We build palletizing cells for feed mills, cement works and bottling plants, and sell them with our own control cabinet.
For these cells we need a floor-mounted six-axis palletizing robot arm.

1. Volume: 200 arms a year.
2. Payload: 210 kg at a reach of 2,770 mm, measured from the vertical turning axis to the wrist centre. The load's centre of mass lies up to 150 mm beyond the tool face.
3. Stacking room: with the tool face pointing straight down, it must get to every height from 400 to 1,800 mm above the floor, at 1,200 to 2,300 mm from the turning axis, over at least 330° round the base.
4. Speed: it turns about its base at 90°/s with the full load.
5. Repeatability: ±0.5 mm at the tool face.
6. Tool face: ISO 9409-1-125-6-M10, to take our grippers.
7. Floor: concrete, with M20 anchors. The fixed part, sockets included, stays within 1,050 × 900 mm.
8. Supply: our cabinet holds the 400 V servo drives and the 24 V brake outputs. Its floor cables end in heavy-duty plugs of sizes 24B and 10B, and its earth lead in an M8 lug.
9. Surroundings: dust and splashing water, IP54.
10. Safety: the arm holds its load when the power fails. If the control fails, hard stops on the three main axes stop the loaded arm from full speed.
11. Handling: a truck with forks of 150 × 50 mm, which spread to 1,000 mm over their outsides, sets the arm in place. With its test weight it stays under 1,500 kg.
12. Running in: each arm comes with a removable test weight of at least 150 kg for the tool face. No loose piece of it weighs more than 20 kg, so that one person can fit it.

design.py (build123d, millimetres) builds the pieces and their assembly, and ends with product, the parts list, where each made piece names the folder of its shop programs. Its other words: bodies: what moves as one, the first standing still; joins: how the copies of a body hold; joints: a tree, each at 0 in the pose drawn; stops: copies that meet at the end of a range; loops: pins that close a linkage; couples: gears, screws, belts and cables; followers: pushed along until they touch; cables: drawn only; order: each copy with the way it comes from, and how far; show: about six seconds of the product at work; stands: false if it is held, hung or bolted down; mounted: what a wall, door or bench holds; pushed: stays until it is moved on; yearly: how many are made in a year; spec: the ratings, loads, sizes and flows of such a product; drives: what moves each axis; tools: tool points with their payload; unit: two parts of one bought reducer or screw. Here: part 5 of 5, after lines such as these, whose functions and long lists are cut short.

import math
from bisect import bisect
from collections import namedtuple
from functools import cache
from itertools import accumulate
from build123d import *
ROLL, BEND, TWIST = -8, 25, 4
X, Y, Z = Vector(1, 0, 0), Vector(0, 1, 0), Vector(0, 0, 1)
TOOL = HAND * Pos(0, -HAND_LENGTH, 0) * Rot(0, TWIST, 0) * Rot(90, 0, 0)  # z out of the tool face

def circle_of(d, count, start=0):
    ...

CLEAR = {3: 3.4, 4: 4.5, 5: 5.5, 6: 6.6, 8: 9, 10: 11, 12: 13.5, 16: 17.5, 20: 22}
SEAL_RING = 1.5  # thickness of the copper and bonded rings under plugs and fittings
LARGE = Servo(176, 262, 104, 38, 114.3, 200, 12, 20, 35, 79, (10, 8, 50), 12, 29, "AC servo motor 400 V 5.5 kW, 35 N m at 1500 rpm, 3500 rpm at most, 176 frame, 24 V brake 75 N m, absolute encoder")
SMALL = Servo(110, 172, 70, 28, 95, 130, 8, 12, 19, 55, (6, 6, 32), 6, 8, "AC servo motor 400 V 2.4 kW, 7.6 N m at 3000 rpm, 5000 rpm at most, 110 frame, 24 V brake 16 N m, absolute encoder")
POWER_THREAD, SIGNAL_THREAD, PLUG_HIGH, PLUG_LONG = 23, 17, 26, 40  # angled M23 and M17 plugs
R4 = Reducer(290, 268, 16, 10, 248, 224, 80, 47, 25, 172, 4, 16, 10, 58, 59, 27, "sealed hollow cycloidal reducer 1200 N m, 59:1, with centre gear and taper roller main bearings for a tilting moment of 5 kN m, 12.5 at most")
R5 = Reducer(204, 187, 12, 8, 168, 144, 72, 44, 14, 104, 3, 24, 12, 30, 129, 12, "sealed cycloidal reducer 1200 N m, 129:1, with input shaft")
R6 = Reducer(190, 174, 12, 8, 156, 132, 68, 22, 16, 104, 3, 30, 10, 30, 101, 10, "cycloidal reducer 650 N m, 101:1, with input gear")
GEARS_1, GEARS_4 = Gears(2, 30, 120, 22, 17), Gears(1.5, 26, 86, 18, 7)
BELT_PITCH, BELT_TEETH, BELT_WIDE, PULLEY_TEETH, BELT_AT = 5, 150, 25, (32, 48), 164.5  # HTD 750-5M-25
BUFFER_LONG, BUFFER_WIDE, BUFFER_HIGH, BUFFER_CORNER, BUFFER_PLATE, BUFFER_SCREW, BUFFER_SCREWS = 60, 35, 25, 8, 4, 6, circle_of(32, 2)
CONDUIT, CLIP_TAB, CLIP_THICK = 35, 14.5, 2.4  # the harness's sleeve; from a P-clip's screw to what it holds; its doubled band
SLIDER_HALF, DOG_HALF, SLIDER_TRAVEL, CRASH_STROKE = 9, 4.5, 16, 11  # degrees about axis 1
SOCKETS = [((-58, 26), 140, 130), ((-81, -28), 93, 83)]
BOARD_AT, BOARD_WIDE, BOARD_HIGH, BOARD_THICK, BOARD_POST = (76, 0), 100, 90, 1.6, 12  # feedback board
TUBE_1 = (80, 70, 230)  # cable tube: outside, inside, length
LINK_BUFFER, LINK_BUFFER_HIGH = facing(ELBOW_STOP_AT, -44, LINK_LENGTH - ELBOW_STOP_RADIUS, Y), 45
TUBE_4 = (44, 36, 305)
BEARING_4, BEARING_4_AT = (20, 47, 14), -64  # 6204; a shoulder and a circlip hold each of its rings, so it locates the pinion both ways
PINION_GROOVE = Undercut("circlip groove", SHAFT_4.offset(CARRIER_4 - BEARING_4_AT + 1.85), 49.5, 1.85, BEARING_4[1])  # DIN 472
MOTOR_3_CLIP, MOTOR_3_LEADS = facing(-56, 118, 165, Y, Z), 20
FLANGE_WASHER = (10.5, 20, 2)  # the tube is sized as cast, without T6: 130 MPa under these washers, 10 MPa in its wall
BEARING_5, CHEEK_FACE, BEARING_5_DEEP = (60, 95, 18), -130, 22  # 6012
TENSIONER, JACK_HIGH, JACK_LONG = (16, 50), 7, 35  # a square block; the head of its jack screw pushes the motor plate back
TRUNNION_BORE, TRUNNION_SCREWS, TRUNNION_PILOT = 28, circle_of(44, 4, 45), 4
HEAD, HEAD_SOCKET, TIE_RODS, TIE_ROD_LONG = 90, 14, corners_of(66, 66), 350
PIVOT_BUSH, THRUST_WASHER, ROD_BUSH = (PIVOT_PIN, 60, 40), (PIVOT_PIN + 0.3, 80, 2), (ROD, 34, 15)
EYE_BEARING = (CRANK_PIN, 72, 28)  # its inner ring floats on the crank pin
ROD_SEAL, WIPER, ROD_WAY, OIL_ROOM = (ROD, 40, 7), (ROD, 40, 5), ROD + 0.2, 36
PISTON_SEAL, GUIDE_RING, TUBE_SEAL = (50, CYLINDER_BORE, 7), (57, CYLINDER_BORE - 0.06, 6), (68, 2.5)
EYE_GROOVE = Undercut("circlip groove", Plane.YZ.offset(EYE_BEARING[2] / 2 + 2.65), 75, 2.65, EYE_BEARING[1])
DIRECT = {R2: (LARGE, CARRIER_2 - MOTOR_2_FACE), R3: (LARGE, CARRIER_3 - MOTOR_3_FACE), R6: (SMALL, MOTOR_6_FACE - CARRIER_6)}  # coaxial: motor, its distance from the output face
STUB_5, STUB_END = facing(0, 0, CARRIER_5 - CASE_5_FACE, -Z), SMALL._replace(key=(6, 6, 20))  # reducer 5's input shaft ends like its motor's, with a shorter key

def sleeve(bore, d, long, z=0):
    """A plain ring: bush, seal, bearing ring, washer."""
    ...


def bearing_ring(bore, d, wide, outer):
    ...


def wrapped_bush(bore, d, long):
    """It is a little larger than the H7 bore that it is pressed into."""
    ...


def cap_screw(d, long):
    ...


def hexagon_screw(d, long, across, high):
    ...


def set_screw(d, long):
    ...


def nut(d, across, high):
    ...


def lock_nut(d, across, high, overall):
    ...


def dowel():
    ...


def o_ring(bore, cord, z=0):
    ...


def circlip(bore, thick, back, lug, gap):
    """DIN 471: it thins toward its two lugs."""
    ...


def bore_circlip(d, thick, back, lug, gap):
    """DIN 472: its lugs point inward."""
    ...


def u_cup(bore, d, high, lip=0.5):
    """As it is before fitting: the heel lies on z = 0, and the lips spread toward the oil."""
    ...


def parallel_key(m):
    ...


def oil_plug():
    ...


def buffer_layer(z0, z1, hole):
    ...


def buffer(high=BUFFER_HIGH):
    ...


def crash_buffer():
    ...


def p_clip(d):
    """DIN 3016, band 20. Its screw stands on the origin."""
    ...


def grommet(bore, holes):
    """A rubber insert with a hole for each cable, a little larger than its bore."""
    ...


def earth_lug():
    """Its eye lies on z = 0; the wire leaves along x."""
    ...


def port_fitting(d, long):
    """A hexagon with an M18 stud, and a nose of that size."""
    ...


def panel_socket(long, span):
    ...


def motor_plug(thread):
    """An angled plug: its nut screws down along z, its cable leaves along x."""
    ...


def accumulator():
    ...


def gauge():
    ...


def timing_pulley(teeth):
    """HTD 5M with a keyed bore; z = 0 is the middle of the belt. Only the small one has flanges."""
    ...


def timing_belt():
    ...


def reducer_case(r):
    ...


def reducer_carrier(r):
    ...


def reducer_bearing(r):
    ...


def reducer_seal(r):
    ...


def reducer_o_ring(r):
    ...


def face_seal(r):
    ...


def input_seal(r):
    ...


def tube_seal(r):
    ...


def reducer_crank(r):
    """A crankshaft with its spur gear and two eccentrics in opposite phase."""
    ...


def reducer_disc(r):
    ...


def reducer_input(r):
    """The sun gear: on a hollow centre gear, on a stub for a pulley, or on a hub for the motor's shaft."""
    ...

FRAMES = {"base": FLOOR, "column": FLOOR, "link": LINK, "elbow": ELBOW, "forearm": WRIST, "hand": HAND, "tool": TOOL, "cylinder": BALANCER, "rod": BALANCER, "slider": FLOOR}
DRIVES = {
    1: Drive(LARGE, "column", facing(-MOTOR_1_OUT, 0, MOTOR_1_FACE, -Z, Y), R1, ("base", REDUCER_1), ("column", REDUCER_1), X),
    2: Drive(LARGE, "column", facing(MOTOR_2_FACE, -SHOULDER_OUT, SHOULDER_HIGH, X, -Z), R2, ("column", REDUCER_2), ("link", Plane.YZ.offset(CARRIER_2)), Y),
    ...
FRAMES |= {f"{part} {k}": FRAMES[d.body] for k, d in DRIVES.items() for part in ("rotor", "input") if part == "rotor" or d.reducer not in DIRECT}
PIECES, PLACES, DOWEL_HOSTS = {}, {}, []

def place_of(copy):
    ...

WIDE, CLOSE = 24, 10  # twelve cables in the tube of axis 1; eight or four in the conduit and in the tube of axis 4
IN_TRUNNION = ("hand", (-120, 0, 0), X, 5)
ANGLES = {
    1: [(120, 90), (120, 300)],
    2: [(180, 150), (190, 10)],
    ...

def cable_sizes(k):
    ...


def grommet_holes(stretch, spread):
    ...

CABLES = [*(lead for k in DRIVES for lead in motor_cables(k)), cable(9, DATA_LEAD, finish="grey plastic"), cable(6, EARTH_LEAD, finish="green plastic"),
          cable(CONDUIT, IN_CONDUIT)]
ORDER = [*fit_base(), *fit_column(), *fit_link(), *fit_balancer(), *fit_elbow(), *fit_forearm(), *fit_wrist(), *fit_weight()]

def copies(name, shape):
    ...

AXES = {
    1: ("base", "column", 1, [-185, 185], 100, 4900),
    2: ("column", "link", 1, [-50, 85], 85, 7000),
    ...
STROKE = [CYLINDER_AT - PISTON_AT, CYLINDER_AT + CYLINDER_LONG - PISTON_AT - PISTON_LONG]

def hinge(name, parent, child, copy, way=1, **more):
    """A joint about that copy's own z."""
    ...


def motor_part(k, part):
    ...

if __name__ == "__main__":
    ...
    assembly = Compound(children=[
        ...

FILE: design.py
        *copies("Reducer 4 main bearing", reducer_bearing(R4)),  # Reducer 4 main bearing
        *copies("Reducer 4 lip seal", reducer_seal(R4)),  # Reducer 4 lip seal
        *copies("Reducer 4 crankshaft", reducer_crank(R4)),  # Reducer 4 crankshaft
        *copies("Reducer 4 cycloid disc", reducer_disc(R4)),  # Reducer 4 cycloid disc
        *copies("Reducer 4 input gear", reducer_input(R4)),  # Reducer 4 input gear
        *copies("Reducer 4 case seal", reducer_o_ring(R4)),  # Reducer 4 case seal
        *copies("Reducer 4 tube seal", tube_seal(R4)),  # Reducer 4 tube seal
        *copies("Reducer 5 case", reducer_case(R5)),  # Reducer 5 case
        *copies("Reducer 5 carrier", reducer_carrier(R5)),  # Reducer 5 carrier
        *copies("Reducer 5 main bearing", reducer_bearing(R5)),  # Reducer 5 main bearing
        *copies("Reducer 5 lip seal", reducer_seal(R5)),  # Reducer 5 lip seal
        *copies("Reducer 5 crankshaft", reducer_crank(R5)),  # Reducer 5 crankshaft
        *copies("Reducer 5 cycloid disc", reducer_disc(R5)),  # Reducer 5 cycloid disc
        *copies("Reducer 5 input gear", reducer_input(R5)),  # Reducer 5 input gear
        *copies("Reducer 5 face seal", face_seal(R5)),  # Reducer 5 face seal
        *copies("Reducer 5 input seal", input_seal(R5)),  # Reducer 5 input seal
        *copies("Reducer 6 case", reducer_case(R6)),  # Reducer 6 case
        *copies("Reducer 6 carrier", reducer_carrier(R6)),  # Reducer 6 carrier
        *copies("Reducer 6 main bearing", reducer_bearing(R6)),  # Reducer 6 main bearing
        *copies("Reducer 6 lip seal", reducer_seal(R6)),  # Reducer 6 lip seal
        *copies("Reducer 6 crankshaft", reducer_crank(R6)),  # Reducer 6 crankshaft
        *copies("Reducer 6 cycloid disc", reducer_disc(R6)),  # Reducer 6 cycloid disc
        *copies("Reducer 6 input gear", reducer_input(R6)),  # Reducer 6 input gear
        *copies("Reducer 6 case seal", reducer_o_ring(R6)),  # Reducer 6 case seal
        *copies("Reducer 6 face seal", face_seal(R6)),  # Reducer 6 face seal
        *copies("Motor socket", panel_socket(*SOCKETS[0][1:])),  # Motor socket
        *copies("Data socket", panel_socket(*SOCKETS[1][1:])),  # Data socket
        *copies("Lock nut M4", lock_nut(4, 7, 3.2, 5)),  # Lock nut M4
        *copies("Earth lug", earth_lug()),  # Earth lug
        *copies("Nut M8", nut(8, 13, 6.8)),  # Nut M8
        *copies("Standoff", nut(3, 5.5, BOARD_POST)),  # Standoff
        *copies("Base clip", p_clip(TUBE_1[1])),  # Base clip
        *copies("Axis 1 grommet", grommet(TUBE_1[1], grommet_holes(0, WIDE))),  # Axis 1 grommet
        *copies("Dowel", dowel()),  # Dowel
        *copies("Large key", parallel_key(LARGE)),  # Large key
        *copies("Power plug", motor_plug(POWER_THREAD)),  # Power plug
        *copies("Feedback plug", motor_plug(SIGNAL_THREAD)),  # Feedback plug
        *copies("Sealing ring", sleeve(18.2, 22, SEAL_RING)),  # Sealing ring
        *copies("Oil plug", oil_plug()),  # Oil plug
        *copies("Shoulder buffer", buffer()),  # Shoulder buffer
        *copies("Amber buffer", buffer(LINK_BUFFER_HIGH)),  # Amber buffer
        *copies("Buffer plate", buffer_layer(0, BUFFER_PLATE, CLEAR[BUFFER_SCREW])),  # Buffer plate
        *copies("Amber buffer plate", buffer_layer(0, BUFFER_PLATE, CLEAR[BUFFER_SCREW])),  # Amber buffer plate
        *copies("Stop buffer", crash_buffer()),  # Stop buffer
        *copies("Harness clip", p_clip(CONDUIT)),  # Harness clip
        *copies("Lead clip", p_clip(MOTOR_3_LEADS)),  # Lead clip
        *copies("Bonded seal M20", sleeve(20.7, 28, SEAL_RING)),  # Bonded seal M20
        *copies("Piston seal", u_cup(*PISTON_SEAL)),  # Piston seal
        *copies("Guide ring", sleeve(*GUIDE_RING)),  # Guide ring
        *copies("Rod bush", wrapped_bush(*ROD_BUSH)),  # Rod bush
        *copies("Rod seal", u_cup(*ROD_SEAL)),  # Rod seal
        *copies("Wiper", u_cup(*WIPER)),  # Wiper
        *copies("Pivot bush", wrapped_bush(*PIVOT_BUSH)),  # Pivot bush
        *copies("Tube seal", o_ring(*TUBE_SEAL)),  # Tube seal
        *copies("Tie rod", sleeve(0, 12, TIE_ROD_LONG, -TIE_ROD_LONG)),  # Tie rod
        *copies("Lock nut M12", lock_nut(12, 18, 10.8, 14.4)),  # Lock nut M12
        *copies("Eye bearing inner ring", bearing_ring(*EYE_BEARING, outer=False)),  # Eye bearing inner ring
        *copies("Eye bearing outer ring", bearing_ring(*EYE_BEARING, outer=True)),  # Eye bearing outer ring
        *copies("Eye circlip", bore_circlip(EYE_GROOVE.d, 2.5, 6.4, 7.8, 9.6)),  # Eye circlip
        *copies("Bonded seal M18", sleeve(18.7, 26, SEAL_RING)),  # Bonded seal M18
        *copies("Accumulator", accumulator()),  # Accumulator
        *copies("Pressure gauge", gauge()),  # Pressure gauge
        *copies("Rupture disc", port_fitting(18, 18)),  # Rupture disc
        *copies("Filling coupling", port_fitting(20, 36)),  # Filling coupling
        *copies("Thrust washer", sleeve(*THRUST_WASHER)),  # Thrust washer
        *copies("Buffer", buffer()),  # Buffer
        *copies("Pinion circlip", bore_circlip(PINION_GROOVE.d, 1.75, 4.4, 6.4, 9)),  # Pinion circlip
        *copies("Pinion bearing inner ring", sleeve(BEARING_4[0], 28.6, BEARING_4[2])),  # Pinion bearing inner ring
        *copies("Pinion bearing outer ring", sleeve(28.7, *BEARING_4[1:])),  # Pinion bearing outer ring
        *copies("Shaft circlip", circlip(19, 1.2, 2.6, 4, 3.6)),  # Shaft circlip
        *copies("Small key", parallel_key(SMALL)),  # Small key
        *copies("Short key", parallel_key(STUB_END)),  # Short key
        *copies("Set screw M6x6", set_screw(6, 6)),  # Set screw M6x6
        *copies("Axis 4 grommet", grommet(TUBE_4[1], grommet_holes(2, CLOSE))),  # Axis 4 grommet
        *copies("Axis 5 grommet", grommet(TRUNNION_BORE, [(d, circle_of(2 * IN_TRUNNION[3], 1, angle)[0]) for d, angle in zip(cable_sizes(6), ANGLES[6][-1])])),  # Axis 5 grommet
        *copies("Flange washer", sleeve(*FLANGE_WASHER)),  # Flange washer
        *copies("Lock nut M8", lock_nut(8, 13, 6.8, 9.2)),  # Lock nut M8
        *copies("Motor pulley", timing_pulley(PULLEY_TEETH[0])),  # Motor pulley
        *copies("Washer M6", sleeve(6.4, 12, 1.6)),  # Washer M6
        *copies("Nut M6", nut(6, 10, 5.2)),  # Nut M6
        *copies("Jack screw", hexagon_screw(6, JACK_LONG, 10, 4)),  # Jack screw
        *copies("Support bearing inner ring", bearing_ring(*BEARING_5, outer=False)),  # Support bearing inner ring
        *copies("Support bearing outer ring", bearing_ring(*BEARING_5, outer=True)),  # Support bearing outer ring
        *copies("Reducer pulley", timing_pulley(PULLEY_TEETH[1])),  # Reducer pulley
        *copies("Belt", timing_belt()),  # Belt
        *copies("Screw M3x6", cap_screw(3, 6)),  # Screw M3x6
        *copies("Screw M3x8", cap_screw(3, 8)),  # Screw M3x8
        *copies("Screw M4x14", cap_screw(4, 14)),  # Screw M4x14
        *copies("Screw M5x16", cap_screw(5, 16)),  # Screw M5x16
        *copies("Screw M6x12", cap_screw(6, 12)),  # Screw M6x12
        *copies("Screw M6x14", cap_screw(6, 14)),  # Screw M6x14
        *copies("Screw M6x16", cap_screw(6, 16)),  # Screw M6x16
        *copies("Screw M6x25", cap_screw(6, 25)),  # Screw M6x25
        *copies("Screw M6x30", cap_screw(6, 30)),  # Screw M6x30
        *copies("Screw M6x40", cap_screw(6, 40)),  # Screw M6x40
        *copies("Screw M6x50", cap_screw(6, 50)),  # Screw M6x50
        *copies("Screw M8x14", cap_screw(8, 14)),  # Screw M8x14
        *copies("Screw M8x20", cap_screw(8, 20)),  # Screw M8x20
        *copies("Screw M8x25", cap_screw(8, 25)),  # Screw M8x25
        *copies("Screw M8x30", cap_screw(8, 30)),  # Screw M8x30
        *copies("Screw M8x35", cap_screw(8, 35)),  # Screw M8x35
        *copies("Screw M10x20", cap_screw(10, 20)),  # Screw M10x20
        *copies("Screw M10x25", cap_screw(10, 25)),  # Screw M10x25
        *copies("Screw M10x45", cap_screw(10, 45)),  # Screw M10x45
        *copies("Screw M10x50", cap_screw(10, 50)),  # Screw M10x50
        *copies("Screw M10x85", cap_screw(10, 85)),  # Screw M10x85
        *copies("Screw M12x30", cap_screw(12, 30)),  # Screw M12x30
        *copies("Screw M12x35", cap_screw(12, 35)),  # Screw M12x35
        *copies("Screw M12x50", cap_screw(12, 50)),  # Screw M12x50
        *copies("Screw M12x55", cap_screw(12, 55)),  # Screw M12x55
        *copies("Screw M12x75", cap_screw(12, 75)),  # Screw M12x75
        *copies("Screw M12x80", cap_screw(12, 80)),  # Screw M12x80
        *copies("Screw M12x120", cap_screw(12, 120)),  # Screw M12x120
        *copies("Screw M12x130", cap_screw(12, 130)),  # Screw M12x130
        *copies("Screw M16x30", cap_screw(16, 30)),  # Screw M16x30
        *copies("Screw M16x55", cap_screw(16, 55)),  # Screw M16x55
        *copies("Screw M16x65", cap_screw(16, 65)),  # Screw M16x65
    ])

product = {
    "name": "Six-axis palletizing robot arm, 210 kg",
    "yearly": 200,
    "pieces": PIECES,
    "bodies": {body: [f"{name}-{k + 1}" for name, places in PLACES.items() for k, (carrier, _) in enumerate(places) if carrier == body] for body in FRAMES},
    "joins": [
        # The tubes' glue is retaining compound. The liquid gasket on carriers 1 and 4 and under their screws is not drawn
        ["Axis 1 cable tube-1", "Column-1", "glue"], ["Axis 4 cable tube-1", "Elbow housing-1", "glue"], ["Name plate-1", "Link arm-1", "glue"],
        ["Pivot pin-1", "Column-1", "press"], ["Pivot bush-1", "Rear head-1", "press"], ["Pivot bush-2", "Rear head-1", "press"],
        # Circlips are opened with pliers and spring into their grooves
        ["Pinion circlip-1", "Elbow housing-1", "snap"], ["Eye circlip-1", "Rod eye-1", "snap"], ["Shaft circlip-1", "Axis 4 pinion shaft-1", "snap"],
        ["Rod bush-1", "Manifold-1", "press"], ["Wiper-1", "Manifold-1", "press"], ["Rod seal-1", "Manifold-1", "press"], ["Piston seal-1", "Piston-1", "press"],
        ["Eye bearing outer ring-1", "Rod eye-1", "press"],
        ["Stop pin-1", "Column-1", "press"],
        *([pad, f"Buffer plate-{k + 1}", "glue"] for k, pad in enumerate(("Shoulder buffer-1", "Shoulder buffer-2", "Buffer-1"))), ["Amber buffer-1", "Amber buffer plate-1", "glue"],  # they come bonded
        ["Pinion bearing inner ring-1", "Axis 4 pinion shaft-1", "press"], ["Pinion bearing outer ring-1", "Elbow housing-1", "press"],
        ["Support bearing inner ring-1", "Trunnion-1", "press"],
        ["Axis 1 grommet-1", "Base clip-1", "clamp"], ["Axis 1 grommet-2", "Axis 1 cable tube-1", "press"],
        ["Axis 4 grommet-1", "Axis 4 cable tube-1", "press"], ["Axis 4 grommet-2", "Harness clip-5", "clamp"], ["Axis 5 grommet-1", "Trunnion-1", "press"],
        *([f"Dowel-{k + 1}", f"{host}-1", "press"] for k, host in enumerate(DOWEL_HOSTS)),
    ],
    "joints": [
        *(hinge(f"axis {k}", parent, child, f"Reducer {k} case-1", way, range=span) for k, (parent, child, way, span, *_) in AXES.items()),
        *(hinge(f"motor {k}", d.body, f"rotor {k}", motor_part(k, "rotor")) for k, d in DRIVES.items()),
        *(hinge(f"reducer input {k}", body, f"input {k}", f"Reducer {k} input gear-1", AXES[k][2]) for k, body in ((1, "column"), (4, "forearm"), (5, "forearm"))),
        hinge("balancer pivot", "column", "cylinder", "Pivot bush-1"),
        {"name": "balancer stroke", "type": "slide", "on": "cylinder", "moves": "rod", "at": list(place_of("Rod bush-1").origin), "axis": list(-Y), "range": STROKE},
        hinge("drag stop", "base", "slider", "Stop slider-1", range=[-SLIDER_TRAVEL, SLIDER_TRAVEL]),
    ],
    "stops": [
        *({"joint": "balancer stroke", "at": at, "between": ["Piston-1", end]} for at, end in zip(STROKE, ("Rear head-1", "Manifold-1"))),
        *({"joint": "drag stop", "at": way * SLIDER_TRAVEL, "between": [end, "Base-1"]} for way, end in ((1, "Stop buffer-1"), (-1, "Stop buffer-2"))),
    ],
    "followers": [{"joint": "drag stop", "between": ["Stop slider-1", "Stop pin-1"], "pushed": True}],
    "loops": [{"between": ["rod", "link"], "at": list(place_of("Rod eye-1").origin), "axis": list(X)}],
    "couples": [
        *({"follows": f"motor {k}" if d.reducer in DIRECT else f"reducer input {k}", "drive": f"axis {k}", "ratio": d.reducer.ratio * (-1 if d.case[0] == AXES[k][1] else 1),
           "between": [f"Reducer {k} input gear-1", f"Reducer {k} carrier-1"], "unit": True} for k, d in DRIVES.items()),
        {"follows": "motor 1", "drive": "reducer input 1", "ratio": GEARS_1.wheel / GEARS_1.pinion, "between": ["Axis 1 pinion-1", "Reducer 1 input gear-1"]},
        # The teeth are 86 to 26. Input 4 is counted from the forearm and its pinion runs in the elbow, so the ratio has the factor 58/59
        {"follows": "motor 4", "drive": "reducer input 4", "ratio": GEARS_4.wheel / GEARS_4.pinion * (R4.ratio - 1) / R4.ratio, "between": ["Axis 4 pinion shaft-1", "Reducer 4 input gear-1"]},
        {"follows": "motor 5", "drive": "reducer input 5", "between": ["Motor pulley-1", "Reducer pulley-1"], "belt": "Belt-1"},
    ],
    "drives": [{"joint": f"axis {k}", "by": [motor_part(k, "stator"), motor_part(k, "rotor")], "rated": rated, "peak": 2.5 * rated, "speed": speed, "brake": True} for k, (*_, speed, rated) in AXES.items()],
    "tools": [{"on": "Tool flange-1", "at": list(TOOL.position), "payload_kg": 210}],
    # The cabinet stands apart; its floor cables plug into the two sockets of the base, and its 16 mm2 earth goes on the M8 stud.
    # A 10 mm2 lead earths the base from that stud. Each casting that carries a motor is earthed through that motor's cable; the link carries only sheathed cables.
    # Rails, all from the cabinet: 400 V three-phase from six servo drives (motors 1-3: 14 A rated, 35 A peak; 4-6: 5 A rated, 15 A peak);
    #   24 V, 6 A for the brakes (1.2 A on motors 1-3, 0.7 A on 4-6); 5 V, 1 A for the encoders. The board's 3.6 V cell keeps their turn counts.
    # Motor k and its brake: drive k and brake output k, motor socket, power cable k (4 x 2.5 + 2 x 0.5 or 4 x 1 + 2 x 0.5 mm2), M23 plug.
    #   The peaks last a second or two, which wires and plugs rated for the steady current bear.
    # Encoder k and the winding's thermistor: feedback input k, data socket, data lead, feedback board, feedback cable k (4 pairs), M17 plug.
    # The stop buttons are on the cabinet and the pendant: they cut the six drives by two channels and let the brakes close.
    # The arm has no fan, and works behind an interlocked fence.
    "cables": CABLES,
    "order": ORDER,
    "show": [
        {"move": {"axis 1": -45, "axis 2": 30, "axis 3": 20, "axis 4": -ROLL, "axis 5": 40 - BEND}, "seconds": 1.2},
        {"move": {"axis 2": -18, "axis 3": 10, "axis 5": 98 - BEND}, "seconds": 1},
        {"move": {"axis 1": 55, "axis 6": 90}, "seconds": 1.5},
        {"move": {"axis 2": 52, "axis 3": -15, "axis 5": 53 - BEND}, "seconds": 1.3},
        {"move": {"axis 1": 20, "axis 2": 10, "axis 3": -20, "axis 4": 70, "axis 5": 0, "axis 6": 0}, "seconds": 1},
        {"move": {"axis 1": 0, "axis 2": 0, "axis 3": 0, "axis 4": 0}, "seconds": 0.9},
    ],
    "stands": False,
    "mounted": ["Base-1"],
    "spec": {"grams": 1275000, "volts": 400, "ip": 54, "mates": [["Tool flange-1", "PCD 125"]]},
}
